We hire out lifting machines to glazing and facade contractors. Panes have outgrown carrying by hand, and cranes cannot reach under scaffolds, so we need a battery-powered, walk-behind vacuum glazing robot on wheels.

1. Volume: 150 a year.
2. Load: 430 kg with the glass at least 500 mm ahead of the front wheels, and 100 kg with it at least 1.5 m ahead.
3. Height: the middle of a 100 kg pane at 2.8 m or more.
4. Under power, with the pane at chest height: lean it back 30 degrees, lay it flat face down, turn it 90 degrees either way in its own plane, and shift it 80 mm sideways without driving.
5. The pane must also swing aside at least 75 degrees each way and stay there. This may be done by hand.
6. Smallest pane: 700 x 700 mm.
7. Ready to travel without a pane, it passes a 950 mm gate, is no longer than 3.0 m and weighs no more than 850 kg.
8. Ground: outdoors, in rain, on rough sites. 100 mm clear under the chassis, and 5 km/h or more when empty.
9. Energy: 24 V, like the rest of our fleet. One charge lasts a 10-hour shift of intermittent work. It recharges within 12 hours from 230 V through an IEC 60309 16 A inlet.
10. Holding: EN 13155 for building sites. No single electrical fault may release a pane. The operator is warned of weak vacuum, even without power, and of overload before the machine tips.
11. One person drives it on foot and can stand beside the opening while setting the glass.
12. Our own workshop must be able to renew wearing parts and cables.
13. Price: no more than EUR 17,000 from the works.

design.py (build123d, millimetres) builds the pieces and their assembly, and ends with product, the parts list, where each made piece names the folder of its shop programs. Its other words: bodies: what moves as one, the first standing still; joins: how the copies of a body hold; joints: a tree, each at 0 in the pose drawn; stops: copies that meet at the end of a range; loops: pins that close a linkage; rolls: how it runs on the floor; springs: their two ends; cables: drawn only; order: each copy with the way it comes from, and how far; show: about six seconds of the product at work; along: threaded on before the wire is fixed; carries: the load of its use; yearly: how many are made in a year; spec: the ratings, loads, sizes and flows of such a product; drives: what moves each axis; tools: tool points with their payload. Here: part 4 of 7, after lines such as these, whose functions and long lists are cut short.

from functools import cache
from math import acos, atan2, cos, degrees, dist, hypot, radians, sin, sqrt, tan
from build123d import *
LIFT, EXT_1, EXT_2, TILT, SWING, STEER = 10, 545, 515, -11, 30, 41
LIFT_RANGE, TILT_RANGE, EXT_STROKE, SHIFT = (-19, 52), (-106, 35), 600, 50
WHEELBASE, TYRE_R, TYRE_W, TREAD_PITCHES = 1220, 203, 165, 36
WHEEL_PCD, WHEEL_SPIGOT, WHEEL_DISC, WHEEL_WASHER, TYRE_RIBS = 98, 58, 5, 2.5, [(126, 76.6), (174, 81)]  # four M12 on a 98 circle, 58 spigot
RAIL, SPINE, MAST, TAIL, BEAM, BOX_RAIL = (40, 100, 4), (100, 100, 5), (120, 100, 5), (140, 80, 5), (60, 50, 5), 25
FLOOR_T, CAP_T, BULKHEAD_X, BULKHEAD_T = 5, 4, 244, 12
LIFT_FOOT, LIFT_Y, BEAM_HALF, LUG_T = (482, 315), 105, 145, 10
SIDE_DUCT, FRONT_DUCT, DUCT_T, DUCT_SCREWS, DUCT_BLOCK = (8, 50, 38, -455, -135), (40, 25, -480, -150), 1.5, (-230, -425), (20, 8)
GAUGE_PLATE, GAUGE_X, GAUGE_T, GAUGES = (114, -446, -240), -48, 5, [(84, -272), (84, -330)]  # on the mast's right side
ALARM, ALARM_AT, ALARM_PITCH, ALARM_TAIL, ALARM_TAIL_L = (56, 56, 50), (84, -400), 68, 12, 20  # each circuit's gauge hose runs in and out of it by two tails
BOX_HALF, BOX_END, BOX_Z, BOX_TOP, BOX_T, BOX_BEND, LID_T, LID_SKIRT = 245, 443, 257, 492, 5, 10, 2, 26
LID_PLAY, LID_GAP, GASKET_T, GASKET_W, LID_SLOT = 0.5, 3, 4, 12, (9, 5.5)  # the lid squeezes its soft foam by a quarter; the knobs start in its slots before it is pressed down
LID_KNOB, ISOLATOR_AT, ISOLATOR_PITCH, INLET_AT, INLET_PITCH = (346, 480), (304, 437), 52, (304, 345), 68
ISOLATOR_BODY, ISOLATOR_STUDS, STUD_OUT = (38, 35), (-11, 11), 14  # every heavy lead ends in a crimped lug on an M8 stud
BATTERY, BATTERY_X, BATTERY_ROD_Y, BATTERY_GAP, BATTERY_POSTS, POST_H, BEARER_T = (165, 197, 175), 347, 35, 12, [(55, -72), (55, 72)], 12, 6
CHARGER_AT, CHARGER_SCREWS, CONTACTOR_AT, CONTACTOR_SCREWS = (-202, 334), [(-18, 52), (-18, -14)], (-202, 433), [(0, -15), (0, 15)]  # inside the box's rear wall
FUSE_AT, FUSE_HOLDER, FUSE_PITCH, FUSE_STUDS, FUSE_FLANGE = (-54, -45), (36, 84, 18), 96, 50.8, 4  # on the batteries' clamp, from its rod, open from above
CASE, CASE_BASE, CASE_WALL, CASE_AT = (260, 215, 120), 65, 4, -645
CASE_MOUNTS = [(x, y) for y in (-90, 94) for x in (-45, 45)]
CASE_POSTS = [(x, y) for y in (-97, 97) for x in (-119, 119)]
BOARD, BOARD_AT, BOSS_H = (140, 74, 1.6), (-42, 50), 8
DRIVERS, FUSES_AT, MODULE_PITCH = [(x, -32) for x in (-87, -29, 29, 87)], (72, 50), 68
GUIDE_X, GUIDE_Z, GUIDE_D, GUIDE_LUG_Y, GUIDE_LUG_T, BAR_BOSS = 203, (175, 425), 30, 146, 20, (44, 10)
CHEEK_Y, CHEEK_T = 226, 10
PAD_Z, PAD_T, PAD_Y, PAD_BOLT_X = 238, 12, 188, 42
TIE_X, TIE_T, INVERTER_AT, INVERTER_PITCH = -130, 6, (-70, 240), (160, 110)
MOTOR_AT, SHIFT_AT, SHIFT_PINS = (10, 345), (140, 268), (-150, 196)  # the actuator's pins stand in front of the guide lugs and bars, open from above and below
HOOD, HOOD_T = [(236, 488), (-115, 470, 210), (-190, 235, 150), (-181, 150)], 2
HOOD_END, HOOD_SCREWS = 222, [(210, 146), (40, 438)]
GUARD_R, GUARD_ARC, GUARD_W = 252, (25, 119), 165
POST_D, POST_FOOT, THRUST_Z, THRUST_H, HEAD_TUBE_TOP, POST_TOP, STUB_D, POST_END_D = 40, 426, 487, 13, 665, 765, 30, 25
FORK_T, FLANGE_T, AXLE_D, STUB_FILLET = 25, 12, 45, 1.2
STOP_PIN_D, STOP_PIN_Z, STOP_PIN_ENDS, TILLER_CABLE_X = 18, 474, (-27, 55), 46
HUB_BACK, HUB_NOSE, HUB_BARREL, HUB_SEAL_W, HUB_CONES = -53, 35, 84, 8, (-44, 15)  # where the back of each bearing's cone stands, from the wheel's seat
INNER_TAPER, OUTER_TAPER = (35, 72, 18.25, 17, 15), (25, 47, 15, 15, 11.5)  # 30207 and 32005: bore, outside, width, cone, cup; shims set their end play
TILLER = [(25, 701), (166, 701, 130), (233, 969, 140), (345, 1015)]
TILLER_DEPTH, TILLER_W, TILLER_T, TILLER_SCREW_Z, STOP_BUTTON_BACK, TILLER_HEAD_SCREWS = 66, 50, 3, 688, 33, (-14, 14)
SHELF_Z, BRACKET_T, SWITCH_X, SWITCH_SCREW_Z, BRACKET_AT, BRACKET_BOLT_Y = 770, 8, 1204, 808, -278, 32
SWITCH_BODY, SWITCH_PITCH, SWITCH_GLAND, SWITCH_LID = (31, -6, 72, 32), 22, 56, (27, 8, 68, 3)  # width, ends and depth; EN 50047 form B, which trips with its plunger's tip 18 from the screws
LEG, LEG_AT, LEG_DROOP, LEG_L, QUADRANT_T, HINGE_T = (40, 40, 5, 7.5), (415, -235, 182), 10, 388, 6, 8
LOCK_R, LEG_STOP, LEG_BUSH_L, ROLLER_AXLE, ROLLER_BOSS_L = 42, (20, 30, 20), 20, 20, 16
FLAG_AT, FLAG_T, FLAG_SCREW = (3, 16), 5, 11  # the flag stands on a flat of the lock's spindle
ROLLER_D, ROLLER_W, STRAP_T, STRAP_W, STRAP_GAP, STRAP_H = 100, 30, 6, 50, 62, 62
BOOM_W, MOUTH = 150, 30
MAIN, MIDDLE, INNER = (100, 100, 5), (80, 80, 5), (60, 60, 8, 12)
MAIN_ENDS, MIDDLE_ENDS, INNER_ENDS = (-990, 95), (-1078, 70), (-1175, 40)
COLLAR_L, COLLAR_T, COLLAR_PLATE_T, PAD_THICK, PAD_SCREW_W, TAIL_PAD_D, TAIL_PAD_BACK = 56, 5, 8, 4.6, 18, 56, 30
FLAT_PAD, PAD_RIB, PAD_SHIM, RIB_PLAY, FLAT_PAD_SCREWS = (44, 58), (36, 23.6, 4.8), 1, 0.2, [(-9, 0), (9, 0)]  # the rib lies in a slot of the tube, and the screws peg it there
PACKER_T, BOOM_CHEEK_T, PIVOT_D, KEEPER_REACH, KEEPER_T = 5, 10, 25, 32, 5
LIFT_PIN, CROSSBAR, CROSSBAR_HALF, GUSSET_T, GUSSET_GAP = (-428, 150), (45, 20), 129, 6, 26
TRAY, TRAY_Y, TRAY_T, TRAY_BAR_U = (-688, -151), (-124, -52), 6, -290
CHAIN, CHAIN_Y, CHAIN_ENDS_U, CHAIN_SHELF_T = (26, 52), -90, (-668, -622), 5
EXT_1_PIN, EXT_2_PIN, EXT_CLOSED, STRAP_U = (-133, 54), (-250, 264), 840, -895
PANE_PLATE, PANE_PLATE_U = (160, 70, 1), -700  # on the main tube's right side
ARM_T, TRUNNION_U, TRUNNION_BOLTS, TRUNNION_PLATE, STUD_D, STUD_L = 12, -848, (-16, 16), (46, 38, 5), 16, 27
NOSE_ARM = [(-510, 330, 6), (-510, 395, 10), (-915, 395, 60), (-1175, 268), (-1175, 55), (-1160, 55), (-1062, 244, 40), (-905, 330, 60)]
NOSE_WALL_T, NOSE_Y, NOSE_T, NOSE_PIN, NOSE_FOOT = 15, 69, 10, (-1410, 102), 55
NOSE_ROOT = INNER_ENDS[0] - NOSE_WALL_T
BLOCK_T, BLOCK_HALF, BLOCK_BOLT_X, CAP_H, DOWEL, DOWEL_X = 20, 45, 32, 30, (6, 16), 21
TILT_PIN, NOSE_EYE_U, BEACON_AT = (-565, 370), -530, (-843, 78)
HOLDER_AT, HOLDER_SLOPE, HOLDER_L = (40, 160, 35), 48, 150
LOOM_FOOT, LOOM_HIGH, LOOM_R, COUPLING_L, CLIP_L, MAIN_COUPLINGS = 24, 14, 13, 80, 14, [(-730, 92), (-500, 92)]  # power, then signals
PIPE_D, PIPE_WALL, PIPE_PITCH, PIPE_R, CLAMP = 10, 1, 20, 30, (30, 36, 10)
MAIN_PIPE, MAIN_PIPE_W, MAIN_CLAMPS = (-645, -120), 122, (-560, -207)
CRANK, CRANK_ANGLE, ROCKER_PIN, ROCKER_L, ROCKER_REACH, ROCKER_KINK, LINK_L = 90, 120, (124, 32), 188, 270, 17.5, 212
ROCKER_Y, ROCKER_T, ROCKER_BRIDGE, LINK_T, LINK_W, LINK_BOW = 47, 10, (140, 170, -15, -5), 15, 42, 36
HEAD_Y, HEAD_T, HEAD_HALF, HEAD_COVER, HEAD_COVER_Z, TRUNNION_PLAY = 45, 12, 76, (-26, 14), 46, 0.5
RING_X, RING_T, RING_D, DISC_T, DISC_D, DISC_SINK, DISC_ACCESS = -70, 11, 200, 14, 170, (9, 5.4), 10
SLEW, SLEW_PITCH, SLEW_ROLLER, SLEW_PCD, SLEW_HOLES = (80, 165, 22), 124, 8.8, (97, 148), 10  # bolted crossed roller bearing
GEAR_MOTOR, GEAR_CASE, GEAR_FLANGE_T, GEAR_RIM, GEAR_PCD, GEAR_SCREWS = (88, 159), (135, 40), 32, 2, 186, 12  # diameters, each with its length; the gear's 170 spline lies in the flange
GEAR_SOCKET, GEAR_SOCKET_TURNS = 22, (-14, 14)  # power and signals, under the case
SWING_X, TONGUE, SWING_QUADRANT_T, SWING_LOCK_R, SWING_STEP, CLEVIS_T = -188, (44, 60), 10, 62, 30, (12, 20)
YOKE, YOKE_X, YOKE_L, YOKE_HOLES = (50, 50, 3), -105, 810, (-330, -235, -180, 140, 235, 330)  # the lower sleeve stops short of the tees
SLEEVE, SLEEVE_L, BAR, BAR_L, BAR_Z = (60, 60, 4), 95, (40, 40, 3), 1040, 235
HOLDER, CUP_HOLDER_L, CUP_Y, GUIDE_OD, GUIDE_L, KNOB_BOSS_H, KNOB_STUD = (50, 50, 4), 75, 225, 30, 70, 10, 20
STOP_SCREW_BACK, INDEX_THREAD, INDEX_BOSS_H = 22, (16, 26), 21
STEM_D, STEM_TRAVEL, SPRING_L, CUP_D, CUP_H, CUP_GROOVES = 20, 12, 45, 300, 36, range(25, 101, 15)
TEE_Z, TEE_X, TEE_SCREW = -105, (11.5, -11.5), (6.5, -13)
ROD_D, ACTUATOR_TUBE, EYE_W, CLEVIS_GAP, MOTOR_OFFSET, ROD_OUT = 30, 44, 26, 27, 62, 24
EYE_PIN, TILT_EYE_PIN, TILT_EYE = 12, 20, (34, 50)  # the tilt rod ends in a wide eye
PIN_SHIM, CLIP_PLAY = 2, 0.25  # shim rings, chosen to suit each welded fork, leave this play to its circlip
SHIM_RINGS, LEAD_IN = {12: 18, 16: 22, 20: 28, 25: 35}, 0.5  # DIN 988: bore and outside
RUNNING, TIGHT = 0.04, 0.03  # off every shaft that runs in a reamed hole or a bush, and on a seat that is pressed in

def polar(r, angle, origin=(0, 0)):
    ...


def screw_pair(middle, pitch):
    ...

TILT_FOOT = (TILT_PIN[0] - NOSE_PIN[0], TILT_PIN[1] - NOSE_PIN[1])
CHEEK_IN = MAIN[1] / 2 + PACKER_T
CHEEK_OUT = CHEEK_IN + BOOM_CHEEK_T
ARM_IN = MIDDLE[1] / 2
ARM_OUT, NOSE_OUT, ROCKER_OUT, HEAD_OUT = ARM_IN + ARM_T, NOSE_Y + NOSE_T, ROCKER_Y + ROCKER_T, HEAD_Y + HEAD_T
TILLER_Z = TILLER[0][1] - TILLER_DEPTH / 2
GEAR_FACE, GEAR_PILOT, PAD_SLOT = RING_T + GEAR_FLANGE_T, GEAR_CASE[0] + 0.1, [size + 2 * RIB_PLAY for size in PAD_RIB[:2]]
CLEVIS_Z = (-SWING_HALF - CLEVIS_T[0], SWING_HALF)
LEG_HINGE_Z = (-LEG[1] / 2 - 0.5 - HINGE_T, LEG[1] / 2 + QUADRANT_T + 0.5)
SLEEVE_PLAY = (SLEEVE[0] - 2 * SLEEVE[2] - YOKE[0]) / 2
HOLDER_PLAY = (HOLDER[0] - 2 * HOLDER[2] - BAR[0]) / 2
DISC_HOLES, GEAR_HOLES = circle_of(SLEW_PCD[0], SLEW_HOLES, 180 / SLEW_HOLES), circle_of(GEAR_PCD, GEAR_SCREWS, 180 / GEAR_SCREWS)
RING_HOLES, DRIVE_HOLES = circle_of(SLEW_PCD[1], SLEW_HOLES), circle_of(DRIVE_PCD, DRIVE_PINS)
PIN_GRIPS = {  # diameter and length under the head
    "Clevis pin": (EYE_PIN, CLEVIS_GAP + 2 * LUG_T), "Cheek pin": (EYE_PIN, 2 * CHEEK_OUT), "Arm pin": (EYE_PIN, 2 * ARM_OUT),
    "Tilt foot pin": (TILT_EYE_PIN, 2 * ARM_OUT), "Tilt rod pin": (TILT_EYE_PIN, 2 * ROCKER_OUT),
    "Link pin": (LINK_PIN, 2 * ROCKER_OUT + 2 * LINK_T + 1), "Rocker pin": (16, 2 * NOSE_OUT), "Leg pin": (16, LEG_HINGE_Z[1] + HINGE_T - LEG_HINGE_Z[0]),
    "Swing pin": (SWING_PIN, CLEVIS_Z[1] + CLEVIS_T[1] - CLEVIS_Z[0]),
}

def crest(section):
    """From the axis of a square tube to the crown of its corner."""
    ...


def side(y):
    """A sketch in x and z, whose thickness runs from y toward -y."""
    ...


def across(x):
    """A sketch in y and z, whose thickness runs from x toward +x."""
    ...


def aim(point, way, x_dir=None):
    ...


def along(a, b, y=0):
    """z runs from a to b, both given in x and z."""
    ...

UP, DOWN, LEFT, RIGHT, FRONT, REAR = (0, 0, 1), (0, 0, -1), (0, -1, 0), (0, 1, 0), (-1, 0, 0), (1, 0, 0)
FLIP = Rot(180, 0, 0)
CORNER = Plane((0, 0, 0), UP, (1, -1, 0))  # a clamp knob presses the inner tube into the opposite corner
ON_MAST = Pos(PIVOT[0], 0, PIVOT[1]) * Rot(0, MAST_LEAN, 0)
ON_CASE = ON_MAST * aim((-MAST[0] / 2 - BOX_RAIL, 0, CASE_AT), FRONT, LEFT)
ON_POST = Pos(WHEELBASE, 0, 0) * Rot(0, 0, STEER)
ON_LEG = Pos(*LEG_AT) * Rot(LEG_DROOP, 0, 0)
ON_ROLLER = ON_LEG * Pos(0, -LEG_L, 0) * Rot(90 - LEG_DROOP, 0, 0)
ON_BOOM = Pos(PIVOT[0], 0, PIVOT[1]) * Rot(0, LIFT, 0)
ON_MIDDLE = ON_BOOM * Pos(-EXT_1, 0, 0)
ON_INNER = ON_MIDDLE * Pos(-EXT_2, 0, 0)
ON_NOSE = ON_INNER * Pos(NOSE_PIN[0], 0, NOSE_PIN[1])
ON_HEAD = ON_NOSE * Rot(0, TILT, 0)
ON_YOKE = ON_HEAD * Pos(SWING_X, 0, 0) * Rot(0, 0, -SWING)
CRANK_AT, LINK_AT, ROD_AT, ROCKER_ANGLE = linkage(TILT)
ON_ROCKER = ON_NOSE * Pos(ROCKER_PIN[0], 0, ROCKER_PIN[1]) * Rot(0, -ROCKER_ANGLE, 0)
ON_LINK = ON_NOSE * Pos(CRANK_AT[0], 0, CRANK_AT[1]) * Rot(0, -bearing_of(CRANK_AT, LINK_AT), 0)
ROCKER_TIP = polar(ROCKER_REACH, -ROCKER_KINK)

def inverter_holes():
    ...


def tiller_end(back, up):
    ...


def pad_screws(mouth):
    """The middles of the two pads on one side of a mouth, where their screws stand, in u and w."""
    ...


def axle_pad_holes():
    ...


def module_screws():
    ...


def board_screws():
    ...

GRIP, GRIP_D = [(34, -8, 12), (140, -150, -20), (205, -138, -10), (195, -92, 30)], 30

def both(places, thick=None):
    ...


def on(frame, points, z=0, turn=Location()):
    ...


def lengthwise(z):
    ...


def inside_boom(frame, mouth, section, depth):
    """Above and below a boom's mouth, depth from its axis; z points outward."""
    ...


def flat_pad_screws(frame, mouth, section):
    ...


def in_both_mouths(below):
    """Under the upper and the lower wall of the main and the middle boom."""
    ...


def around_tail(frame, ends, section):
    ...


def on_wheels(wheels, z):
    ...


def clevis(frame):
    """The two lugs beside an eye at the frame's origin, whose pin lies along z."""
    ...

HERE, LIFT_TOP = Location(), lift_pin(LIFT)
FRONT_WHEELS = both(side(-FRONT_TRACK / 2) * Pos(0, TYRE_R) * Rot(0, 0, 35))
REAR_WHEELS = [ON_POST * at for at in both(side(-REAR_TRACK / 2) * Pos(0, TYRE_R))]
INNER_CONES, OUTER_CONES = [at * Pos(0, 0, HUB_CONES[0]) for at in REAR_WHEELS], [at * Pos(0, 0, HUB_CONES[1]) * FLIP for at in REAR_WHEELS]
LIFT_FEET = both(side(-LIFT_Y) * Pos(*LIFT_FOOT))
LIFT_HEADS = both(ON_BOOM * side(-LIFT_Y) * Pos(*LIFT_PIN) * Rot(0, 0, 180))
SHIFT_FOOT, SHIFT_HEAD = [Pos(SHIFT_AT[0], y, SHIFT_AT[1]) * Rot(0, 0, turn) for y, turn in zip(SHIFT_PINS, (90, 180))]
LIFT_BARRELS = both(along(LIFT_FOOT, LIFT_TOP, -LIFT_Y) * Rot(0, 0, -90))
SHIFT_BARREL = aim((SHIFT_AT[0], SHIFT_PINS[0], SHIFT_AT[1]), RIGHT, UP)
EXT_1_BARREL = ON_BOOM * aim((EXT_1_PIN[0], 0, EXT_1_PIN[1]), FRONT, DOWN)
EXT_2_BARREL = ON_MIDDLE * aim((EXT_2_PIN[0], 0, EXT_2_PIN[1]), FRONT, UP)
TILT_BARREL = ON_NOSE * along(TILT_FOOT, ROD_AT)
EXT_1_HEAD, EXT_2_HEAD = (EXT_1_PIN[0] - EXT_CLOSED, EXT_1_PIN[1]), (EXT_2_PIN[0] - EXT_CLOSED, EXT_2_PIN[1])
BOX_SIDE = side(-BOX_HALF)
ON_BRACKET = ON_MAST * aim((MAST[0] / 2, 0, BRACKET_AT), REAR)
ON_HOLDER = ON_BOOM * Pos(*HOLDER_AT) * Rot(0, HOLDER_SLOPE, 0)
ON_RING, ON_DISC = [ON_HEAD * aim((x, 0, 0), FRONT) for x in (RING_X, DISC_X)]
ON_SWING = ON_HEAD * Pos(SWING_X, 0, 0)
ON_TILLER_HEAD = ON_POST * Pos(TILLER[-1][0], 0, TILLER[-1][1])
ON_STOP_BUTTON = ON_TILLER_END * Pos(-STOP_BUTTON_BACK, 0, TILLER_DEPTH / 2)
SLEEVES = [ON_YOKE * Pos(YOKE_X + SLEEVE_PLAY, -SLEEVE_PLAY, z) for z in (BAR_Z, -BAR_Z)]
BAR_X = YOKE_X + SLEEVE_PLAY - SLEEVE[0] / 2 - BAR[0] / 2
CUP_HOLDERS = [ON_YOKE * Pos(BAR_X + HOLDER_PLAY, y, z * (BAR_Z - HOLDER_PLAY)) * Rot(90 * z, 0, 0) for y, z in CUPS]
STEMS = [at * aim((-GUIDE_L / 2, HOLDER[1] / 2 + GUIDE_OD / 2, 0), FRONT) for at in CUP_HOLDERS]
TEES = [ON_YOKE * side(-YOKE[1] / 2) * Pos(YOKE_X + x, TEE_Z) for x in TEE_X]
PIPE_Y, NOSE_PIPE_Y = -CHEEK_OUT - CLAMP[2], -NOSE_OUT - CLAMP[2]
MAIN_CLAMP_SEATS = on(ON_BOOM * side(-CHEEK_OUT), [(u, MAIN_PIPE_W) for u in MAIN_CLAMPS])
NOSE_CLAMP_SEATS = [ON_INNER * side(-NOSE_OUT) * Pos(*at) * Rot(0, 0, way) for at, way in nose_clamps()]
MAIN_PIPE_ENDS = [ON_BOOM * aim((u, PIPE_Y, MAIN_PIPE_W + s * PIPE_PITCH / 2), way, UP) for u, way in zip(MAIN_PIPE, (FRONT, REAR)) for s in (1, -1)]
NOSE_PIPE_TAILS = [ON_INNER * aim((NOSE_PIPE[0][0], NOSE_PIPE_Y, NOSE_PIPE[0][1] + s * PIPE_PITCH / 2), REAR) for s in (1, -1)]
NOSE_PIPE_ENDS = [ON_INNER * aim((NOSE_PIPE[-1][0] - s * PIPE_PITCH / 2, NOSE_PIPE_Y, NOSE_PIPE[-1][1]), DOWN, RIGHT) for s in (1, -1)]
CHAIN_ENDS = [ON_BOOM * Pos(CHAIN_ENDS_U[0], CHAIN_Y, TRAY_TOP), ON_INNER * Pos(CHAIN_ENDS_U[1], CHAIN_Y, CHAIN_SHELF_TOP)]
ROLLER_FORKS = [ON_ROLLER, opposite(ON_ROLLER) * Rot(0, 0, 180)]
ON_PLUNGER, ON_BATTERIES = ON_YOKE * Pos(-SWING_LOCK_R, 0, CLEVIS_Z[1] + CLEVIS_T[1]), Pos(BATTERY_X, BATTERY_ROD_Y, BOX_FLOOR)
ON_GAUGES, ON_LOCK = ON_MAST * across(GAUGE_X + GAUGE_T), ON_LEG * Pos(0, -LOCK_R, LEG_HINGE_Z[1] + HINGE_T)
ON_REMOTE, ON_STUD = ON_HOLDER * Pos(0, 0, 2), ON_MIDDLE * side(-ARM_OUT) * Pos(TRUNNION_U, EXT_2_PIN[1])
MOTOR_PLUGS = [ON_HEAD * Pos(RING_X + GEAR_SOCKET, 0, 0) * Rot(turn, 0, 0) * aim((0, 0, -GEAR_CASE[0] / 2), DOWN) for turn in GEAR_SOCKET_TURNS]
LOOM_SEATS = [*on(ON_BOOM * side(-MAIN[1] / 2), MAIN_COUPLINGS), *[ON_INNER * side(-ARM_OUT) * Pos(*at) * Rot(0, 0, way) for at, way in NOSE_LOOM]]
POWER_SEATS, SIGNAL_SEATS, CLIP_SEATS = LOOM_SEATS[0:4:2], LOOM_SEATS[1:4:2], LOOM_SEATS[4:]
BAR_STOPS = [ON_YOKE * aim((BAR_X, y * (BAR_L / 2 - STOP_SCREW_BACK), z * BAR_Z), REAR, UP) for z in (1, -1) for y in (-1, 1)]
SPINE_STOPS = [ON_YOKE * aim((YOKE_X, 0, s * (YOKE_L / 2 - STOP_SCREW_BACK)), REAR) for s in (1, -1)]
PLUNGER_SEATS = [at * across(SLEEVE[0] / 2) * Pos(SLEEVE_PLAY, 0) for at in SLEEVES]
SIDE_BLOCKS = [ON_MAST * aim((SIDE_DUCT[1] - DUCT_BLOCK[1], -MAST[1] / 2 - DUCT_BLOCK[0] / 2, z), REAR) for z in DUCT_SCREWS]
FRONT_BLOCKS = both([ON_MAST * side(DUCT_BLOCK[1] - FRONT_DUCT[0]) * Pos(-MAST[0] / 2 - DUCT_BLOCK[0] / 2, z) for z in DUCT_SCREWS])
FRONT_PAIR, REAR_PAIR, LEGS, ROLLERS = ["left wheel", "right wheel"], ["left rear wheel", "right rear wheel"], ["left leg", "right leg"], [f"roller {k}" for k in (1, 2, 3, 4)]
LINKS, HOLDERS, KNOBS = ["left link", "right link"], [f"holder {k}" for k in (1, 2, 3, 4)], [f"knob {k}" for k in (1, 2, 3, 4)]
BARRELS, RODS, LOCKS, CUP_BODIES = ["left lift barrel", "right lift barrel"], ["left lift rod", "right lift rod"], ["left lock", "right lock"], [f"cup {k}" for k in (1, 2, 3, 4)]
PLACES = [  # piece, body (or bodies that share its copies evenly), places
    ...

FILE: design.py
    ("Lid gasket", "frame", [Pos(0, 0, BOX_TOP + LID_GAP - GASKET_T)]),
    ("Box lid", "frame", [Pos(0, 0, BOX_TOP + LID_GAP)]),
    ("Lid knob", "frame", both(on(BOX_SIDE, [LID_KNOB], LID_T + LID_PLAY))),
    ("Case base", "frame", [ON_CASE]),
    ("Case washer", "frame", on(ON_CASE, CASE_MOUNTS, CASE_WALL)),
    ("Case screw", "frame", on(ON_CASE, CASE_MOUNTS, CASE_WALL + 1)),
    ("Logic board", "frame", on(ON_CASE, [BOARD_AT], CASE_WALL + BOSS_H)),
    ("Board screw", "frame", on(ON_CASE, board_screws(), CASE_WALL + BOSS_H + BOARD[2])),
    ("Motor driver", "frame", on(ON_CASE, DRIVERS, CASE_WALL + BOSS_H)),
    ("Fuse block", "frame", on(ON_CASE, [FUSES_AT], CASE_WALL + BOSS_H)),
    ("Module screw", "frame", on(ON_CASE, module_screws(), CASE_WALL + BOSS_H + 3)),
    ("Case lid", "frame", [ON_CASE * Pos(0, 0, CASE_BASE)]),
    ("Case lid screw", "frame", on(ON_CASE, CASE_POSTS, CASE_BASE + 8)),
    ("Side duct", "frame", [ON_MAST * Pos(sum(SIDE_DUCT[:2]) / 2, -MAST[1] / 2, 0) * Rot(0, 0, 180)]),
    ("Front duct", "frame", [ON_MAST * Pos(-MAST[0] / 2, 0, 0) * Rot(0, 0, 90)]),
    ("Duct screw", "frame", [at * Pos(0, 0, DUCT_BLOCK[1] + DUCT_T) for at in SIDE_BLOCKS + FRONT_BLOCKS]),
    ("Vacuum gauge", "frame", on(ON_GAUGES, GAUGES)),
    ("Gauge nut", "frame", on(ON_GAUGES, GAUGES, -GAUGE_T, FLIP)),
    ("Alarm", "frame", on(ON_GAUGES, [ALARM_AT])),
    ("Alarm screw", "frame", on(ON_GAUGES, screw_pair(ALARM_AT, ALARM_PITCH), 3)),
    ("Bracket foot", "frame", [ON_BRACKET]),
    ("Switch shelf", "frame", [Pos(0, 0, SHELF_Z)]),
    ("Switch post", "frame", [across(SWITCH_X - BRACKET_T)]),
    ("Bracket stay", "frame", [side(BRACKET_T / 2)]),
    ("Bracket bolt", "frame", on(ON_BRACKET, [(s * BRACKET_BOLT_Y, 0) for s in (-1, 1)], 6)),
    ("Overload switch", "frame", on(across(SWITCH_X), [(0, SWITCH_SCREW_Z)])),
    ("Switch lid", "frame", on(across(SWITCH_X), [(0, SWITCH_SCREW_Z)])),
    ("Switch screw", "frame", on(across(SWITCH_X), [(s * SWITCH_PITCH / 2, SWITCH_SCREW_Z) for s in (-1, 1)], SWITCH_BODY[3])),
    # axle carriage
    ("Guide bar", "carriage", on(side(0), [(GUIDE_X, z) for z in GUIDE_Z])),
    ("Left axle cheek", "carriage", [side(-CHEEK_Y)]),
    ("Right axle cheek", "carriage", [side(CHEEK_Y + CHEEK_T)]),
    ("Carriage tie", "carriage", [across(TIE_X)]),
    ("Axle pad", "carriage", both(Pos(0, -PAD_Y, PAD_Z), PAD_T)),
    ("Shift lug", "carriage", clevis(SHIFT_HEAD)),
    ("Bar boss", "carriage", both(on(side(BAR_BOSS[1] - CHEEK_Y), [(GUIDE_X, z) for z in GUIDE_Z]))),
    ("Bar screw", "carriage", on(side(CHEEK_Y + CHEEK_T), [(GUIDE_X, z) for z in GUIDE_Z], 0, FLIP)),
    ("Inverter", "carriage", on(across(TIE_X + TIE_T), [INVERTER_AT])),
    ("Inverter screw", "carriage", on(across(TIE_X + TIE_T), inverter_holes(), 8)),
    ("Axle housing", "carriage", [Pos(0, 0, TYRE_R)]),
    ("Traction motor", "carriage", on(side(70), [MOTOR_AT], 0, Rot(0, 0, 90))),
    ("Motor brake", "carriage", on(side(70), [MOTOR_AT], 178)),
    ("Axle bolt", "carriage", on(HERE, axle_pad_holes(), PAD_Z + PAD_T)),
    ("Hood", "carriage", [side(0)]),
    ("Hood side", "carriage", both(side(-CHEEK_Y - CHEEK_T), HOOD_T)),
    ("Mudguard", "carriage", both(side(-CHEEK_Y - CHEEK_T - HOOD_T) * Pos(0, TYRE_R) * Rot(0, 0, sum(GUARD_ARC) / 2))),
    ("Hood screw", "carriage", both(on(side(-CHEEK_Y - CHEEK_T), HOOD_SCREWS, HOOD_T))),
    ("Axle hub", FRONT_PAIR, FRONT_WHEELS),

    ("Tyre", FRONT_PAIR + REAR_PAIR, FRONT_WHEELS + REAR_WHEELS),
    ("Rim", FRONT_PAIR + REAR_PAIR, FRONT_WHEELS + REAR_WHEELS),
    ("Wheel washer", FRONT_PAIR + REAR_PAIR, on_wheels(FRONT_WHEELS + REAR_WHEELS, WHEEL_DISC)),
    ("Wheel nut", FRONT_PAIR, on_wheels(FRONT_WHEELS, WHEEL_DISC + WHEEL_WASHER)),
    # steering
    ("Steering post", "steering", [ON_POST]),
    ("Post flange", "steering", [ON_POST * Pos(0, 0, POST_FOOT - FLANGE_T)]),
    ("Steering leg", "steering", [ON_POST * side(FORK_T / 2)]),
    ("Rear axle", "steering", [ON_POST * side(0) * Pos(0, TYRE_R)]),
    ("Stop pin", "steering", [ON_POST * aim((0, 0, STOP_PIN_Z), REAR)]),
    ("Thrust race", "steering", [ON_POST * Pos(0, 0, THRUST_Z)]),
    ("Thrust balls", "steering", [ON_POST * Pos(0, 0, THRUST_Z + THRUST_H / 2)]),
    ("Switch nut", "steering", [ON_POST * Pos(0, 0, POST_TOP)]),
    ("Switch bolt", "steering", [ON_POST * Pos(0, 0, POST_TOP + 20)]),
    ("Inner cone", "steering", INNER_CONES),
    ("Outer cone", "steering", OUTER_CONES),
    ("Hub shim", "steering", [at * Pos(0, 0, OUTER_TAPER[3]) for at in OUTER_CONES]),
    ("Axle washer", "steering", [at * Pos(0, 0, HUB_CONES[1]) for at in REAR_WHEELS]),
    ("Axle end bolt", "steering", [at * Pos(0, 0, HUB_CONES[1] + 2.5) for at in REAR_WHEELS]),
    ("Rear hub", REAR_PAIR, REAR_WHEELS),
    ("Inner cup", REAR_PAIR, INNER_CONES),
    ("Outer cup", REAR_PAIR, OUTER_CONES),
    ("Hub seal", REAR_PAIR, [at * Pos(0, 0, HUB_BACK) for at in REAR_WHEELS]),
    ("Hub cap", REAR_PAIR, [at * Pos(0, 0, HUB_NOSE) for at in REAR_WHEELS]),
    ("Wheel bolt", REAR_PAIR, on_wheels(REAR_WHEELS, WHEEL_DISC + WHEEL_WASHER)),
    ("Tiller hub", "steering", [ON_POST * Pos(0, 0, TILLER_Z)]),
    ("Tiller side", "steering", [ON_POST * at for at in both(side(TILLER_T - TILLER_W / 2), TILLER_T)]),
    ("Tiller top", "steering", [ON_POST * side(0)]),
    ("Tiller bottom", "steering", [ON_POST * side(0)]),
    ("Tiller grommet", "steering", [ON_POST * Pos(TILLER_CABLE_X, 0, TILLER_Z)]),
    ("Tiller screw", "steering", [ON_POST * aim((-TILLER[0][0], 0, TILLER_SCREW_Z), FRONT)]),
    ("Stop button", "steering", [ON_STOP_BUTTON]),
    ("Stop button nut", "steering", [ON_STOP_BUTTON * Pos(0, 0, -TILLER_T) * FLIP]),
    ("Tiller head", "steering", [ON_TILLER_HEAD]),
    ("Tiller grips", "steering", [ON_TILLER_HEAD]),
    ("Throttle", "steering", [ON_TILLER_HEAD * at for at in both(side(-46) * Pos(GRIP[-1][0], GRIP[-1][2]), 18)]),
    ("Belly button", "steering", [ON_TILLER_HEAD]),
    ("Tiller head screw", "steering", [ON_POST * at for at in both(on(side(-TILLER_W / 2), [tiller_end(11, up) for up in TILLER_HEAD_SCREWS]))]),
    # support legs
    ("Leg tube", LEGS, both(ON_LEG * aim((0, 0, 0), LEFT, UP))),
    ("Leg sleeve", LEGS, both(ON_LEG * Pos(0, 0, -LEG[1] / 2))),
    ("Leg quadrant", LEGS, both(ON_LEG * Pos(0, 0, LEG[1] / 2), QUADRANT_T)),
    ("Roller plate", LEGS, ROLLER_FORKS),
    ("Roller boss", LEGS, both(ON_ROLLER * FLIP)),
    ("Roller strap", LEGS, ROLLER_FORKS),
    ("Leg bush", LEGS, both([ON_LEG * Pos(0, 0, -LEG[1] / 2) * FLIP * Pos(0, 0, -LEG_BUSH_L), ON_LEG * Pos(0, 0, LEG[1] / 2 + QUADRANT_T - LEG_BUSH_L)])),
    ("Roller sleeve", LEGS, both(ON_ROLLER * Pos(0, 0, STRAP_T))),
    ("Roller bolt", LEGS, both(ON_ROLLER * Pos(0, 0, STRAP_GAP + 2 * STRAP_T))),
    ("Roller", ROLLERS, both([ON_ROLLER * Pos(0, 0, STRAP_T + STRAP_GAP / 2 - k * ROLLER_W) for k in (0, 1)])),
    ("Lock body", "frame", both(ON_LOCK)),
    ("Lock pin", LOCKS, both(ON_LOCK)),
    ("Lock flag", LOCKS, both(ON_LOCK * across(FLAG_AT[0]) * Pos(0, FLAG_AT[1]), FLAG_T)),
    ("Flag screw", LOCKS, both(ON_LOCK * across(FLAG_AT[0] + FLAG_T) * Pos(0, FLAG_AT[1] + FLAG_SCREW))),
    # main boom
    ("Main tube", "boom", [ON_BOOM * lengthwise(BOOM_W)]),
    ("Boom cap", "boom", on(ON_BOOM * across(MAIN_ENDS[1]), [(0, BOOM_W)])),
    ("Boom eye", "boom", on(ON_BOOM * across(MAIN_ENDS[1] - 25), [(0, BOOM_W + MAIN[0] / 2)])),
    ("Collar side", "boom", both(ON_BOOM * side(-MAIN[1] / 2), COLLAR_T)),
    ("Main collar plate", "boom", inside_boom(ON_BOOM, MAIN_ENDS[0], MAIN, MAIN[0] / 2)),
    ("Cheek packer", "boom", both(ON_BOOM * side(-MAIN[1] / 2), PACKER_T)),
    ("Boom cheek", "boom", both(ON_BOOM * side(-CHEEK_IN), BOOM_CHEEK_T)),
    ("Cheek boss", "boom", both(on(ON_BOOM * side(-CLEVIS_GAP / 2), [EXT_1_PIN]))),
    ("Lift crossbar", "boom", [ON_BOOM * Pos(LIFT_PIN[0], 0, BOOM_W + MAIN[0] / 2)]),
    ("Lift lug", "boom", both(clevis(LIFT_HEADS[0]), LUG_T)),
    ("Lift gusset", "boom", [ON_BOOM * Pos(LIFT_PIN[0], 0, 0) * Rot(0, 0, turn) * across(u) for turn in (180, 0) for u in (-GUSSET_GAP / 2 - GUSSET_T, GUSSET_GAP / 2)]),
    ("Tray bar", "boom", [ON_BOOM * Pos(TRAY_BAR_U, 0, BOOM_W + MAIN[0] / 2)]),
    ("Chain tray", "boom", [ON_BOOM * Pos(0, 0, BOOM_W + MAIN[0] / 2 + CROSSBAR[1])]),
    ("Strap block", "boom", [ON_BOOM * aim((STRAP_U, 0, BOOM_W - MAIN[0] / 2), DOWN, RIGHT)]),
    ("Short standoff", "boom", [MAIN_CLAMP_SEATS[0] * Pos(0, 0, MAIN[1] / 2 - CHEEK_OUT)]),
    ("Holder arm", "boom", [ON_HOLDER * Pos(0, 0, -5)]),
    ("Remote holder", "boom", [ON_HOLDER * across(-25)]),
    ("Holder lip", "boom", [ON_HOLDER * across(HOLDER_L - 25)]),
    ("Remote", "boom", [ON_REMOTE]),
    ("Remote magnet", "boom", [ON_REMOTE]),
    ("Remote stop", "boom", [ON_REMOTE]),
    ("Pivot pin", "boom", [ON_BOOM * side(-CHEEK_OUT - KEEPER_T - 2)]),
    ("Pin keeper", "boom", [ON_BOOM * side(-CHEEK_OUT)]),
    ("Keeper screw", "boom", on(ON_BOOM * side(-CHEEK_OUT), [(0, KEEPER_REACH)], KEEPER_T)),
    ("Pane plate", "boom", [ON_BOOM * aim((PANE_PLATE_U, MAIN[1] / 2, BOOM_W), RIGHT, FRONT)]),
    ("Actuator strap", "boom", on(ON_BOOM * across(STRAP_U), [(0, EXT_1_PIN[1])])),
    ("Strap screw", "boom", both(on(ON_BOOM * side(-ACTUATOR_TUBE / 2 - 2.5), [(STRAP_U, BOOM_W - MAIN[0] / 2 - 11)]))),
    ("Side pad", ["boom", "middle boom"], [at for frame, ends, section in ((ON_BOOM, MAIN_ENDS, MAIN), (ON_MIDDLE, MIDDLE_ENDS, MIDDLE))
                                           for at in both(on(frame * side(PAD_THICK + section[2] - section[1] / 2), pad_screws(ends[0])))]),
    ("Flat pad", ["boom", "middle boom"], in_both_mouths(PAD_THICK)),
    ("Pad shim", ["boom", "middle boom"], in_both_mouths(PAD_SHIM)),
    ("Flat pad screw", ["boom", "middle boom"], flat_pad_screws(ON_BOOM, MAIN_ENDS[0], MAIN) + flat_pad_screws(ON_MIDDLE, MIDDLE_ENDS[0], MIDDLE)),
    ("Main pad screw", "boom", both(on(ON_BOOM * side(-MAIN[1] / 2 - COLLAR_T), pad_screws(MAIN_ENDS[0])))),
    ("Boom pipe", "boom", on(ON_BOOM * side(PIPE_Y), [(0, MAIN_PIPE_W + s * PIPE_PITCH / 2) for s in (1, -1)])),
    ("Clamp base", ["boom"] * 2 + ["inner boom"] * 3, MAIN_CLAMP_SEATS + NOSE_CLAMP_SEATS),
    ("Clamp top", ["boom"] * 2 + ["inner boom"] * 3, [at * Pos(0, 0, 2 * CLAMP[2]) * FLIP for at in MAIN_CLAMP_SEATS + NOSE_CLAMP_SEATS]),
    ("Clamp bolt", ["boom"] * 2 + ["inner boom"] * 3, [at * Pos(0, 0, 2 * CLAMP[2]) for at in MAIN_CLAMP_SEATS + NOSE_CLAMP_SEATS]),
    ("Pipe fitting", ["boom"] * 4 + ["inner boom"] * 2, [at * Rot(0, 0, 30) for at in MAIN_PIPE_ENDS] + NOSE_PIPE_TAILS),
    ("Quick coupling", "inner boom", NOSE_PIPE_ENDS),
    ("Loom coupling", ["boom", "inner boom"], POWER_SEATS),
    ("Signal coupling", ["boom", "inner boom"], SIGNAL_SEATS),
    ("Loom clip", "inner boom", CLIP_SEATS),
    ("Loom screw", ["boom"] * 2 + ["inner boom"] * 4, [at * Pos(0, LOOM_FOOT, 3) for at in LOOM_SEATS]),
    # middle boom
    ("Middle tube", "middle boom", [ON_MIDDLE * lengthwise(BOOM_W)]),
    ("Middle bracket", "middle boom", both(ON_MIDDLE * side(-ARM_IN), ARM_T)),
    ("Middle collar plate", "middle boom", inside_boom(ON_MIDDLE, MIDDLE_ENDS[0], MIDDLE, MIDDLE[0] / 2)),
    ("Arm boss", ["middle boom", "inner boom"], both(on(ON_MIDDLE * side(-CLEVIS_GAP / 2), [EXT_1_HEAD])) + both(on(ON_INNER * side(-CLEVIS_GAP / 2), [EXT_2_HEAD]))),
    ("Tail pad", ["middle boom", "inner boom"], around_tail(ON_MIDDLE, MIDDLE_ENDS, MIDDLE) + around_tail(ON_INNER, INNER_ENDS, INNER)),
    ("Pad washer", "middle boom", both(on(ON_MIDDLE * side(-ARM_OUT), pad_screws(MIDDLE_ENDS[0])))),
    ("Bracket pad screw", "middle boom", both(on(ON_MIDDLE * side(-ARM_OUT), pad_screws(MIDDLE_ENDS[0]), 1.6))),
    ("Trunnion stud", "middle boom", both(ON_STUD)),
    ("Trunnion plate", "middle boom", both(ON_STUD)),
    ("Trunnion bolt", "middle boom", both(on(ON_STUD, [(u, 0) for u in TRUNNION_BOLTS], TRUNNION_PLATE[2]))),
    # inner boom and nose
    ("Inner tube", "inner boom", [ON_INNER * lengthwise(BOOM_W)]),
    ("Tail block", "inner boom", [ON_INNER * lengthwise(BOOM_W)]),
    ("Nose wall", "inner boom", [ON_INNER * across(NOSE_ROOT)]),
    ("Nose packer", "inner boom", both(ON_INNER * side(-INNER[1] / 2), ARM_IN - INNER[1] / 2)),
    ("Nose arm", "inner boom", both(ON_INNER * side(-ARM_IN), ARM_T)),
    ("Tilt foot boss", "inner boom", both(on(ON_INNER * side(-CLEVIS_GAP / 2), [TILT_PIN]))),
    ("Nose cheek", "inner boom", both(ON_INNER * side(-NOSE_Y), NOSE_T)),
    ("Bearing block", "inner boom", both(ON_NOSE * side(-NOSE_OUT) * Rot(0, 0, 180), BLOCK_T)),
    ("Nose eye", "inner boom", on(ON_INNER * across(NOSE_EYE_U), [(0, NOSE_ARM[0][1] + 8)])),
    ("Beacon shelf", "inner boom", [ON_INNER * Pos(*BEACON_AT, NOSE_ARM[1][1] - 9)]),
    ("Long standoff", "inner boom", [at * Pos(0, 0, ARM_OUT - NOSE_OUT) for at in NOSE_CLAMP_SEATS[:2]]),
    ("Chain shelf", "inner boom", [CHAIN_ENDS[1] * Pos(0, 0, -CHAIN_SHELF_T)]),
    ("Chain end", ["boom", "inner boom"], CHAIN_ENDS),
    ("Chain screw", ["boom", "inner boom"], [at * Pos(0, 0, 3) for at in CHAIN_ENDS]),
    ("Beacon", "inner boom", [ON_INNER * Pos(*BEACON_AT, NOSE_ARM[1][1] - 4)]),
    ("Beacon nut", "inner boom", [ON_INNER * Pos(*BEACON_AT, NOSE_ARM[1][1] - 9) * FLIP]),
    ("Trunnion bush", "inner boom", both(ON_NOSE * side(-NOSE_OUT) * FLIP)),
    ("Bearing cap", "inner boom", both(ON_NOSE * side(-NOSE_OUT), BLOCK_T)),
    ("Cap dowel", "inner boom", both(on(ON_NOSE, [(s * DOWEL_X, -NOSE_OUT - BLOCK_T / 2) for s in (-1, 1)], -DOWEL[1] / 2))),
    ("Cap bolt", "inner boom", both(on(ON_NOSE, [(s * BLOCK_BOLT_X, -NOSE_OUT - BLOCK_T / 2) for s in (-1, 1)], CAP_H - 8))),
    ("Upper nose pipe", "inner boom", [ON_INNER * side(NOSE_PIPE_Y)]),
    ("Lower nose pipe", "inner boom", [ON_INNER * side(NOSE_PIPE_Y)]),
    # actuators
    ("Lift drive", BARRELS, LIFT_BARRELS),
    ("Lift tube", BARRELS, LIFT_BARRELS),
    ("Lift rod", RODS, both(along(LIFT_FOOT, LIFT_TOP, -LIFT_Y) * Pos(0, 0, dist(LIFT_FOOT, LIFT_TOP)))),
    ("Shift drive", "shift barrel", [SHIFT_BARREL]),
    ("Shift tube", "shift barrel", [SHIFT_BARREL]),
    ("Shift rod", "shift rod", [SHIFT_BARREL * Pos(0, 0, SHIFT_PINS[1] - SHIFT_PINS[0]) * Rot(0, 0, 90)]),
    ("First extension drive", "boom", [EXT_1_BARREL]),
    ("First extension tube", "boom", [EXT_1_BARREL]),
    ("First extension rod", "first rod", [EXT_1_BARREL * Pos(0, 0, EXT_CLOSED + EXT_1)]),
    ("Second extension drive", "second barrel", [EXT_2_BARREL]),
    ("Second extension tube", "second barrel", [EXT_2_BARREL]),
    ("Second extension rod", "second rod", [EXT_2_BARREL * Pos(0, 0, EXT_CLOSED + EXT_2)]),
    ("Tilt drive", "tilt barrel", [TILT_BARREL]),
    ("Tilt tube", "tilt barrel", [TILT_BARREL]),
    ("Tilt rod", "tilt rod", [TILT_BARREL * Pos(0, 0, dist(TILT_FOOT, ROD_AT))]),
    # tilt linkage and head
    ("Rocker hub", "rocker", [ON_ROCKER * side(NOSE_Y - 0.5)]),
    ("Rocker", "rocker", both(ON_ROCKER * side(-ROCKER_Y), ROCKER_T)),
    ("Rocker bridge", "rocker", [ON_ROCKER * Pos(0, 0, ROCKER_BRIDGE[2])]),
    ("Rocker boss", "rocker", both(on(ON_ROCKER * side(-TILT_EYE[1] / 2 - 0.5), [ROCKER_TIP]))),
    ("Rocker bush", "rocker", both(ON_ROCKER * side(10.5 - NOSE_Y))),
    ("Tilt link", LINKS, both(ON_LINK * side(-ROCKER_OUT - 0.5), LINK_T)),
    ("Link bush", LINKS, both(on(ON_LINK * side(-ROCKER_OUT - 0.5), [(0, 0), (LINK_L, 0)]))),
    ("Ring plate", "head", [ON_RING]),
    ("Head side", "head", both(ON_HEAD * side(-HEAD_Y), HEAD_T)),
    ("Head cover", "head", [ON_HEAD * Pos(0, 0, HEAD_COVER_Z), ON_HEAD * Pos(0, 0, -HEAD_COVER_Z - CAP_T)]),
    ("Trunnion", "head", both(ON_HEAD * side(0))),
    ("Trunnion washer", "head", both(ON_HEAD * side(-NOSE_OUT - BLOCK_T - TRUNNION_PLAY))),
    ("Trunnion screw", "head", both(ON_HEAD * side(-NOSE_OUT - BLOCK_T - TRUNNION_PLAY - 2))),
    ("Gear motor", "head", [ON_RING]),
    ("Gear motor screw", "head", on(ON_RING, GEAR_HOLES, GEAR_FACE + GEAR_RIM)),
    ("Motor plug", "head", MOTOR_PLUGS[:1]),
    ("Encoder plug", "head", MOTOR_PLUGS[1:]),
    ("Slew outer ring", "head", [ON_RING * Pos(0, 0, GEAR_FACE)]),
    ("Ring screw", "head", on(ON_RING, RING_HOLES, GEAR_FACE + SLEW[2] - 5.4)),
    ("Gear shaft", "rotor", [ON_RING]),
    ("Slew inner ring", "rotor", [ON_RING * Pos(0, 0, GEAR_FACE)]),
    ("Rotor disc", "rotor", [ON_DISC]),
    ("Swing tongue", "rotor", [ON_SWING * Pos(0, 0, -TONGUE[1] / 2)]),
    ("Swing quadrant", "rotor", [ON_SWING * Pos(0, 0, TONGUE[1] / 2 - SWING_QUADRANT_T)]),
    ("Swing bush", "rotor", [ON_SWING * Pos(0, 0, TONGUE[1] / 2), ON_SWING * Pos(0, 0, -TONGUE[1] / 2) * FLIP]),
    ("Disc screw", "rotor", on(ON_DISC, DISC_HOLES, DISC_T - DISC_SINK[1])),
    # yoke
    ("Yoke spine", "yoke", [ON_YOKE * Pos(YOKE_X, 0, 0)]),
    ("Lower clevis plate", "yoke", [ON_YOKE * Pos(0, 0, CLEVIS_Z[0])]),
    ("Upper clevis plate", "yoke", [ON_YOKE * Pos(0, 0, CLEVIS_Z[1])]),
    ("Plunger body", "yoke", [ON_PLUNGER]),
    ("Ring pin", "swing lock", [ON_PLUNGER]),
    ("Spine plug", "yoke", [ON_YOKE * aim((YOKE_X, 0, s * YOKE_L / 2), (0, 0, s)) for s in (1, -1)]),
    ("Spine sleeve", "yoke", SLEEVES),
    ("Crossbar", "yoke", [ON_YOKE * Pos(BAR_X, 0, s * BAR_Z) * Rot(90 * s, 0, 0) for s in (1, -1)]),
    ("Knob boss", ["yoke"] * 2 + HOLDERS, [at * CORNER.offset(crest(SLEEVE)).location for at in SLEEVES] + [at * CORNER.offset(crest(HOLDER)).location for at in CUP_HOLDERS]),
    ("Plunger boss", "yoke", PLUNGER_SEATS),
    ("Star knob", "yoke", [at * CORNER.offset(crest(YOKE) - hypot(SLEEVE_PLAY, SLEEVE_PLAY) + KNOB_STUD - RUNNING).location for at in SLEEVES]),
    ("Holder knob", KNOBS, [at * CORNER.offset(crest(BAR) - hypot(HOLDER_PLAY, HOLDER_PLAY) + KNOB_STUD - RUNNING).location for at in CUP_HOLDERS]),
    ("Index plunger", "yoke", [at * Pos(0, 0, INDEX_BOSS_H) for at in PLUNGER_SEATS]),
    ("Bar stop screw", "yoke", [at * Pos(0, 0, BAR[0] / 2) for at in BAR_STOPS]),
    ("Spine stop screw", "yoke", [at * Pos(0, 0, YOKE[0] / 2) for at in SPINE_STOPS]),
    ("Stop nut", "yoke", [at * Pos(0, 0, -BAR[0] / 2) * FLIP for at in BAR_STOPS] + [at * Pos(0, 0, -YOKE[0] / 2) * FLIP for at in SPINE_STOPS]),
    ("Bar plug", "yoke", [ON_YOKE * aim((BAR_X, y * BAR_L / 2, z * BAR_Z), (0, y, 0)) for z in (1, -1) for y in (-1, 1)]),
    ("Cup holder", HOLDERS, CUP_HOLDERS),
    ("Stem guide", HOLDERS, [at * FLIP for at in STEMS]),
    ("Cup spring", HOLDERS, STEMS),
    ("Hose tee", "yoke", TEES),
    ("Tee screw", "yoke", [at * Pos(*TEE_SCREW, 32) for at in TEES]),
    ("Cup stem", CUP_BODIES, STEMS),
    ("Stem circlip", CUP_BODIES, [at * Pos(0, 0, -GUIDE_L) * FLIP for at in STEMS]),
    ("Hose elbow", CUP_BODIES, [at * Pos(0, 0, -GUIDE_L - 8) * FLIP for at in STEMS]),
    ("Cup disc", CUP_BODIES, [at * Pos(0, 0, SPRING_L) for at in STEMS]),
    ("Cup rubber", CUP_BODIES, [at * Pos(0, 0, SPRING_L) for at in STEMS]),
]
PINS = [  # pin, body, the middle of its grip with z toward its head
    *[("Clevis pin", "frame", at) for at in (*LIFT_FEET, SHIFT_FOOT)], ("Clevis pin", "carriage", SHIFT_HEAD), *[("Clevis pin", "boom", at) for at in LIFT_HEADS],
    ("Cheek pin", "boom", ON_BOOM * side(0) * Pos(*EXT_1_PIN)), ("Arm pin", "middle boom", ON_MIDDLE * side(0) * Pos(*EXT_1_HEAD)),
    ("Arm pin", "inner boom", ON_INNER * side(0) * Pos(*EXT_2_HEAD)), ("Tilt foot pin", "inner boom", ON_INNER * side(0) * Pos(*TILT_PIN)), ("Tilt rod pin", "rocker", ON_ROCKER * side(0) * Pos(*ROCKER_TIP)),
    ("Link pin", "head", ON_LINK * side(0)), ("Link pin", "rocker", ON_LINK * side(0) * Pos(LINK_L, 0)), ("Rocker pin", "inner boom", ON_ROCKER * side(0)),
    *[("Leg pin", "frame", at) for at in both(ON_LEG * Pos(0, 0, (sum(LEG_HINGE_Z) + HINGE_T) / 2) * FLIP)], ("Swing pin", "yoke", ON_YOKE * Pos(0, 0, (sum(CLEVIS_Z) + CLEVIS_T[1]) / 2)),
]
for pin, body, middle in PINS:
    half_grip = PIN_GRIPS[pin][1] / 2
    PLACES += [(pin, body, [middle * Pos(0, 0, half_grip)]), (pin + " shim", body, [middle * Pos(0, 0, -half_grip) * FLIP]),
               (pin + " clip", body, [middle * Pos(0, 0, -half_grip - PIN_SHIM - CLIP_PLAY) * FLIP])]

AT, BODIES = {}, {}
for piece, bodies, places in PLACES:
    bodies = bodies if isinstance(bodies, list) else [bodies]
    for k, place in enumerate(places):
        AT.setdefault(piece, []).append(place)
        BODIES.setdefault(bodies[k * len(bodies) // len(places)], []).append(f"{piece}-{len(AT[piece])}")


def copies(piece, shape):
    return [place * shape for place in AT[piece]]


# ================================================================ pieces
S355, S235, SHEET, FREE_CUTTING, ACETAL = "structural steel S355", "mild steel S235", "steel DC01", "free-cutting steel 11SMnPb30", "acetal (POM)"
ORANGE, RED, BLACK, ZINC, BLACK_PLASTIC = "#fb8a08 paint", "#c20f24 paint", "black paint", "zinc steel", "black plastic"
COARSE = {3: 0.5, 4: 0.7, 5: 0.8, 6: 1, 8: 1.25, 10: 1.5, 12: 1.75}
WHEEL = "wheel 16 x 6.50-8, foam-filled 10-ply industrial tyre on heavy steel rim, 850 kg at 6 km/h"  # a front wheel bears 750 at most, with 430 kg swung and shifted to its side
AXLE = "transaxle with AC motor 24 V 1500 W, 30:1 gearbox, differential, encoder and spring brake, axle load 1600 kg"
BOOM_RATING, TILT_RATING, SHIFT_RATING = (15000, 7), (25000, 4), (8000, 13)  # N and mm/s, for lift and extensions, tilt, and side shift
TILT_LIMIT = 2700  # N m about the nose pin: the tilt's current limit follows its stroke, and so stays inside the slewing bearing's 3160
ACTUATOR = "electric linear actuator 24 V, {} N, {} mm/s, stroke {}, self-locking, Hall feedback"
LIFT_ACTUATOR, TILT_ACTUATOR = ACTUATOR.format(*BOOM_RATING, 500), ACTUATOR.format(*TILT_RATING, 315)
SHIFT_ACTUATOR, FIRST_EXTENDER = ACTUATOR.format(*SHIFT_RATING, 2 * SHIFT), ACTUATOR.format(*BOOM_RATING, EXT_STROKE)
SECOND_EXTENDER = FIRST_EXTENDER + ", trunnion mount"
TURN_MOTOR = "strain wave gear motor, high-torque size 50, 24 V 250 W, 2400:1, 1090 N m at 1.25 rpm, self-locking to 3000 N m, absolute encoder on the output"
INNER_BEARING, OUTER_BEARING = "taper roller bearing 30207, 35 x 72 x 18.25, static 56 kN", "taper roller bearing 32005, 25 x 47 x 15, static 32 kN"
SLEW_BEARING = "bolted crossed roller bearing 80 x 165 x 22, static 50.9 kN"
PLUNGER = "heavy spring index plunger M20 x 1.5 with pull ring, hardened pin 12, shear 60 kN"
LEG_LOCK = "captive spring index plunger M20 x 1.5 without knob, hardened pin 12, travel 12"
RECEIVER = "radio receiver and telematics unit 24 V with CAN, stop relay and release relay"
REMOTE_UNIT = "radio hand control with twelve keys, two-key release, stop button and holding magnet"
GAUGE = "vacuum gauge 50 mm, -1 to 0 bar, back entry M10 x 1 with hose tail"
HIGH_TENSILE = {"finish": "zinc flake steel", "material": "alloy steel, class 12.9"}
CUP = "vacuum lifting cup 300 mm on aluminium disc, hollow M16 x 1.5 stud, 110 kg"  # its working load along the glass; it holds twice that at -0.7 bar
LIMIT_SWITCH = "plunger limit switch EN 50047 form B, 1 NO + 1 NC, side entry"
ISOLATOR = "battery isolator switch 24 V 250 A with key, M8 studs"
CONTROL_CASE = "control enclosure 260 x 215, IP65, with multi-hole glands and brass inserts"
TILLER_UNIT = "tiller head with butterfly throttle, belly button and horn key, 24 V"
CIRCLIP_12, CIRCLIP_16 = "shaft circlip DIN 471 12 x 1, groove 11.5 x 1.1", "shaft circlip DIN 471 16 x 1, groove 15.2 x 1.1"
CIRCLIP_20, CIRCLIP_25 = "shaft circlip DIN 471 20 x 1.2, groove 19 x 1.3", "shaft circlip DIN 471 25 x 1.2, groove 23.9 x 1.3"


def made(folder, material, finish, **more):
    return {"folder": folder, "material": material, "finish": finish, **more}


def bought(name, finish=None, material=None, grams=None, **more):
    return {key: value for key, value in {"bought": name, "finish": finish, "material": material, "grams": grams, **more}.items() if value}


def thread(male, d, start, end, pitch=None):
    return {"male": male, "d": d, "pitch": pitch or COARSE[d], "from": list(start), "to": list(end)}


def tapped(d, points, z0, z1, pitch=None):
    return [thread(False, d, (x, y, z0), (x, y, z1), pitch) for x, y in points]


def stud(d, z0, z1, pitch=None, at=(0, 0)):
    return [thread(True, d, (*at, z0), (*at, z1), pitch)]


def shim_rings(d):
    return bought(f"pack of shim rings DIN 988 {d} x {SHIM_RINGS[d]}, {PIN_SHIM} thick", ZINC, "steel", round(6.2e-3 * (SHIM_RINGS[d] ** 2 - d**2) * PIN_SHIM, 1))


GEAR_THREADS = tapped(5, RING_HOLES, GEAR_FACE, GEAR_FACE - 10) + [thread(False, 12, *[(*polar(GEAR_CASE[0] / 2 - depth, 90 + turn), -GEAR_SOCKET) for depth in (0, 12)], 1) for turn in GEAR_SOCKET_TURNS]
TILLER_THREADS = [thread(False, 5, (x - TILLER[-1][0], TILLER_T - TILLER_W / 2, z - TILLER[-1][1]), (x - TILLER[-1][0], TILLER_W / 2 - TILLER_T, z - TILLER[-1][1]))
                  for x, z in [tiller_end(11, up) for up in TILLER_HEAD_SCREWS]]
PIECES = {
    "Spine": made("spine", S355, ORANGE),
    "Bulkhead": made("bulkhead", S355, ORANGE),
    "Grommet": bought("rubber grommet for a 50 hole in 12 mm plate", "black rubber", "rubber EPDM", 15),
    "Mast": made("mast", S355, ORANGE),
    "Side rail": made("side_rail", S355, ORANGE),
    "Tail rail": made("tail_rail", S355, ORANGE),
    "Floor": made("floor", S355, ORANGE),
    "Mast cap": made("mast_cap", S355, ORANGE),
    "Pivot boss": made("pivot_boss", S355, ORANGE),
    "Tail tube": made("tail_tube", S355, ORANGE),

    "Head tube": made("head_tube", S355, ORANGE),
    "Tail eye": made("tail_eye", S355, ORANGE),
    "Steering stop": made("steering_stop", S355, ORANGE),
    "Weight bar": made("weight_bar", S355, ZINC),
    "Mast spacer": made("mast_spacer", S355, ORANGE),
    "Tail spacer": made("tail_spacer", S355, ORANGE),
    "Lift beam": made("lift_beam", S355, ORANGE),
    "Beam cap": made("beam_cap", S355, ORANGE),
    "Lift foot": made("lift_foot", S355, ORANGE),
    "Guide lug": made("guide_lug", S355, ORANGE),
    "Shift foot": made("shift_foot", S355, ORANGE),
    "Box bearer": made("box_bearer", S355, ORANGE),
    "Box floor": made("box_floor", S355, ORANGE),
    "Rod boss": made("rod_boss", S355, ORANGE),
    "Battery rack": made("battery_rack", S355, ORANGE),
    "Box wall": made("box_wall", S355, ORANGE),
    "Upper leg hinge": made("upper_leg_hinge", S355, ORANGE),
    "Lower leg hinge": made("lower_leg_hinge", S355, ORANGE),
    "Leg stop": made("leg_stop", S355, ORANGE),
    "Box rail": made("box_rail", S355, ORANGE),
    "Duct block": made("duct_block", S355, ORANGE),
    "Gauge plate": made("gauge_plate", S355, ORANGE),
    "Guide bush": bought("wrapped composite bush 30 x 34 x 20", "tin-plated steel", "steel strip with bronze and PTFE lining", 30),
    "Post bush": bought("wrapped composite bush 40 x 44 x 40", "tin-plated steel", "steel strip with bronze and PTFE lining", 80),
    "Post wiper": bought("rod wiper 40 x 48 x 4", "black rubber", "rubber NBR", 4),
    "Grease nipple": bought("grease nipple DIN 71412 A M6", ZINC, "steel", 3, threads=stud(6, 0, -4)),
    "Pivot bush": bought("flanged composite bush 25 x 28 x 21.5, flange 35", "tin-plated steel", "steel strip with bronze and PTFE lining", 24),
    "Thrust washer": bought("thrust ball bearing 51108, 40 x 60 x 13", "ground steel", "bearing steel 100Cr6", 44),
    "Counterweight": made("counterweight", S235, RED),
    "Weight washer": bought("penny washer M10 x 40", ZINC, "steel", 23),
    "Weight bolt": bought("ISO4017 M10x25"),
    "Vacuum tank": bought("vacuum reservoir 0.55 l with foot", "aluminium", "aluminium", 420),
    "Vacuum pump": bought("diaphragm vacuum pump 24 V 40 W, 20 l/min, on rubber mounts", BLACK, "aluminium", 900),
    "Valve block": bought("vacuum valve block with filter, check valve, 0-10 V sensor, window switch 5 A and release solenoid 24 V 5 W", "aluminium", "aluminium", 400),
    "Foot screw": bought("ISO4762 M5x10", ZINC),
    "Left deck cover": made("left_deck_cover", SHEET, ORANGE),
    "Right deck cover": made("right_deck_cover", SHEET, ORANGE),
    "Cover screw": bought("ISO7380 M4x8", ZINC),
    "Radio": bought(RECEIVER, BLACK_PLASTIC, "PA6", 380),
    "Aerial": bought(RECEIVER, "#26309a plastic", "TPE", 15),
    "Radio screw": bought("ISO7380 M4x12", ZINC),
    "Radio nut": bought("ISO10511 M4"),
    "Cover guard": bought("self-adhesive rubber edge guard 10 x 4, 60 long", "black rubber", "rubber EPDM", 2),
    "Way guard": bought("self-adhesive rubber edge guard 10 x 4, 88 long", "black rubber", "rubber EPDM", 3),
    "Earth washer": bought("toothed lock washer DIN 6798 A 5.3", ZINC, "steel", 0.3),
    "Earth lug": bought("bare ring terminal 4 mm2, M5", "tin", "copper, tinned", 1.5),
    "Earth screw": bought("ISO4762 M5x12", ZINC),
    "Battery packer": made("battery_packer", "foam", "black foam"),
    "Battery": bought("gel battery 12 V 50 Ah, 197 x 165 x 175, M8 inserts", "grey plastic", "lead gel cells in ABS", 15300, threads=tapped(8, BATTERY_POSTS, BATTERY[2] + POST_H, BATTERY[2])),
    "Battery rod": bought("ROD M8x210"),
    "Battery clamp": made("battery_clamp", S235, ZINC),
    "Battery nut": bought("ISO7040 M8"),
    "Charger": bought("battery charger 110-230 V to 24 V 8 A", "blue paint", "aluminium", 1200, threads=tapped(5, CHARGER_SCREWS, 0, 12)),
    "Charger screw": bought("ISO7380 M5x16", "blackened steel"),
    "Fuse screw": bought("ISO7380 M5x8", ZINC),
    "Main fuse": bought("fuse holder with a 175 A strip fuse on M8 studs, and blade fuses of 15 A and 20 A", BLACK_PLASTIC, "PA6", 110,
                        threads=[t for at in screw_pair((0, 0), FUSE_STUDS) for t in stud(8, FUSE_HOLDER[2], FUSE_HOLDER[2] + STUD_OUT, at=at)]),
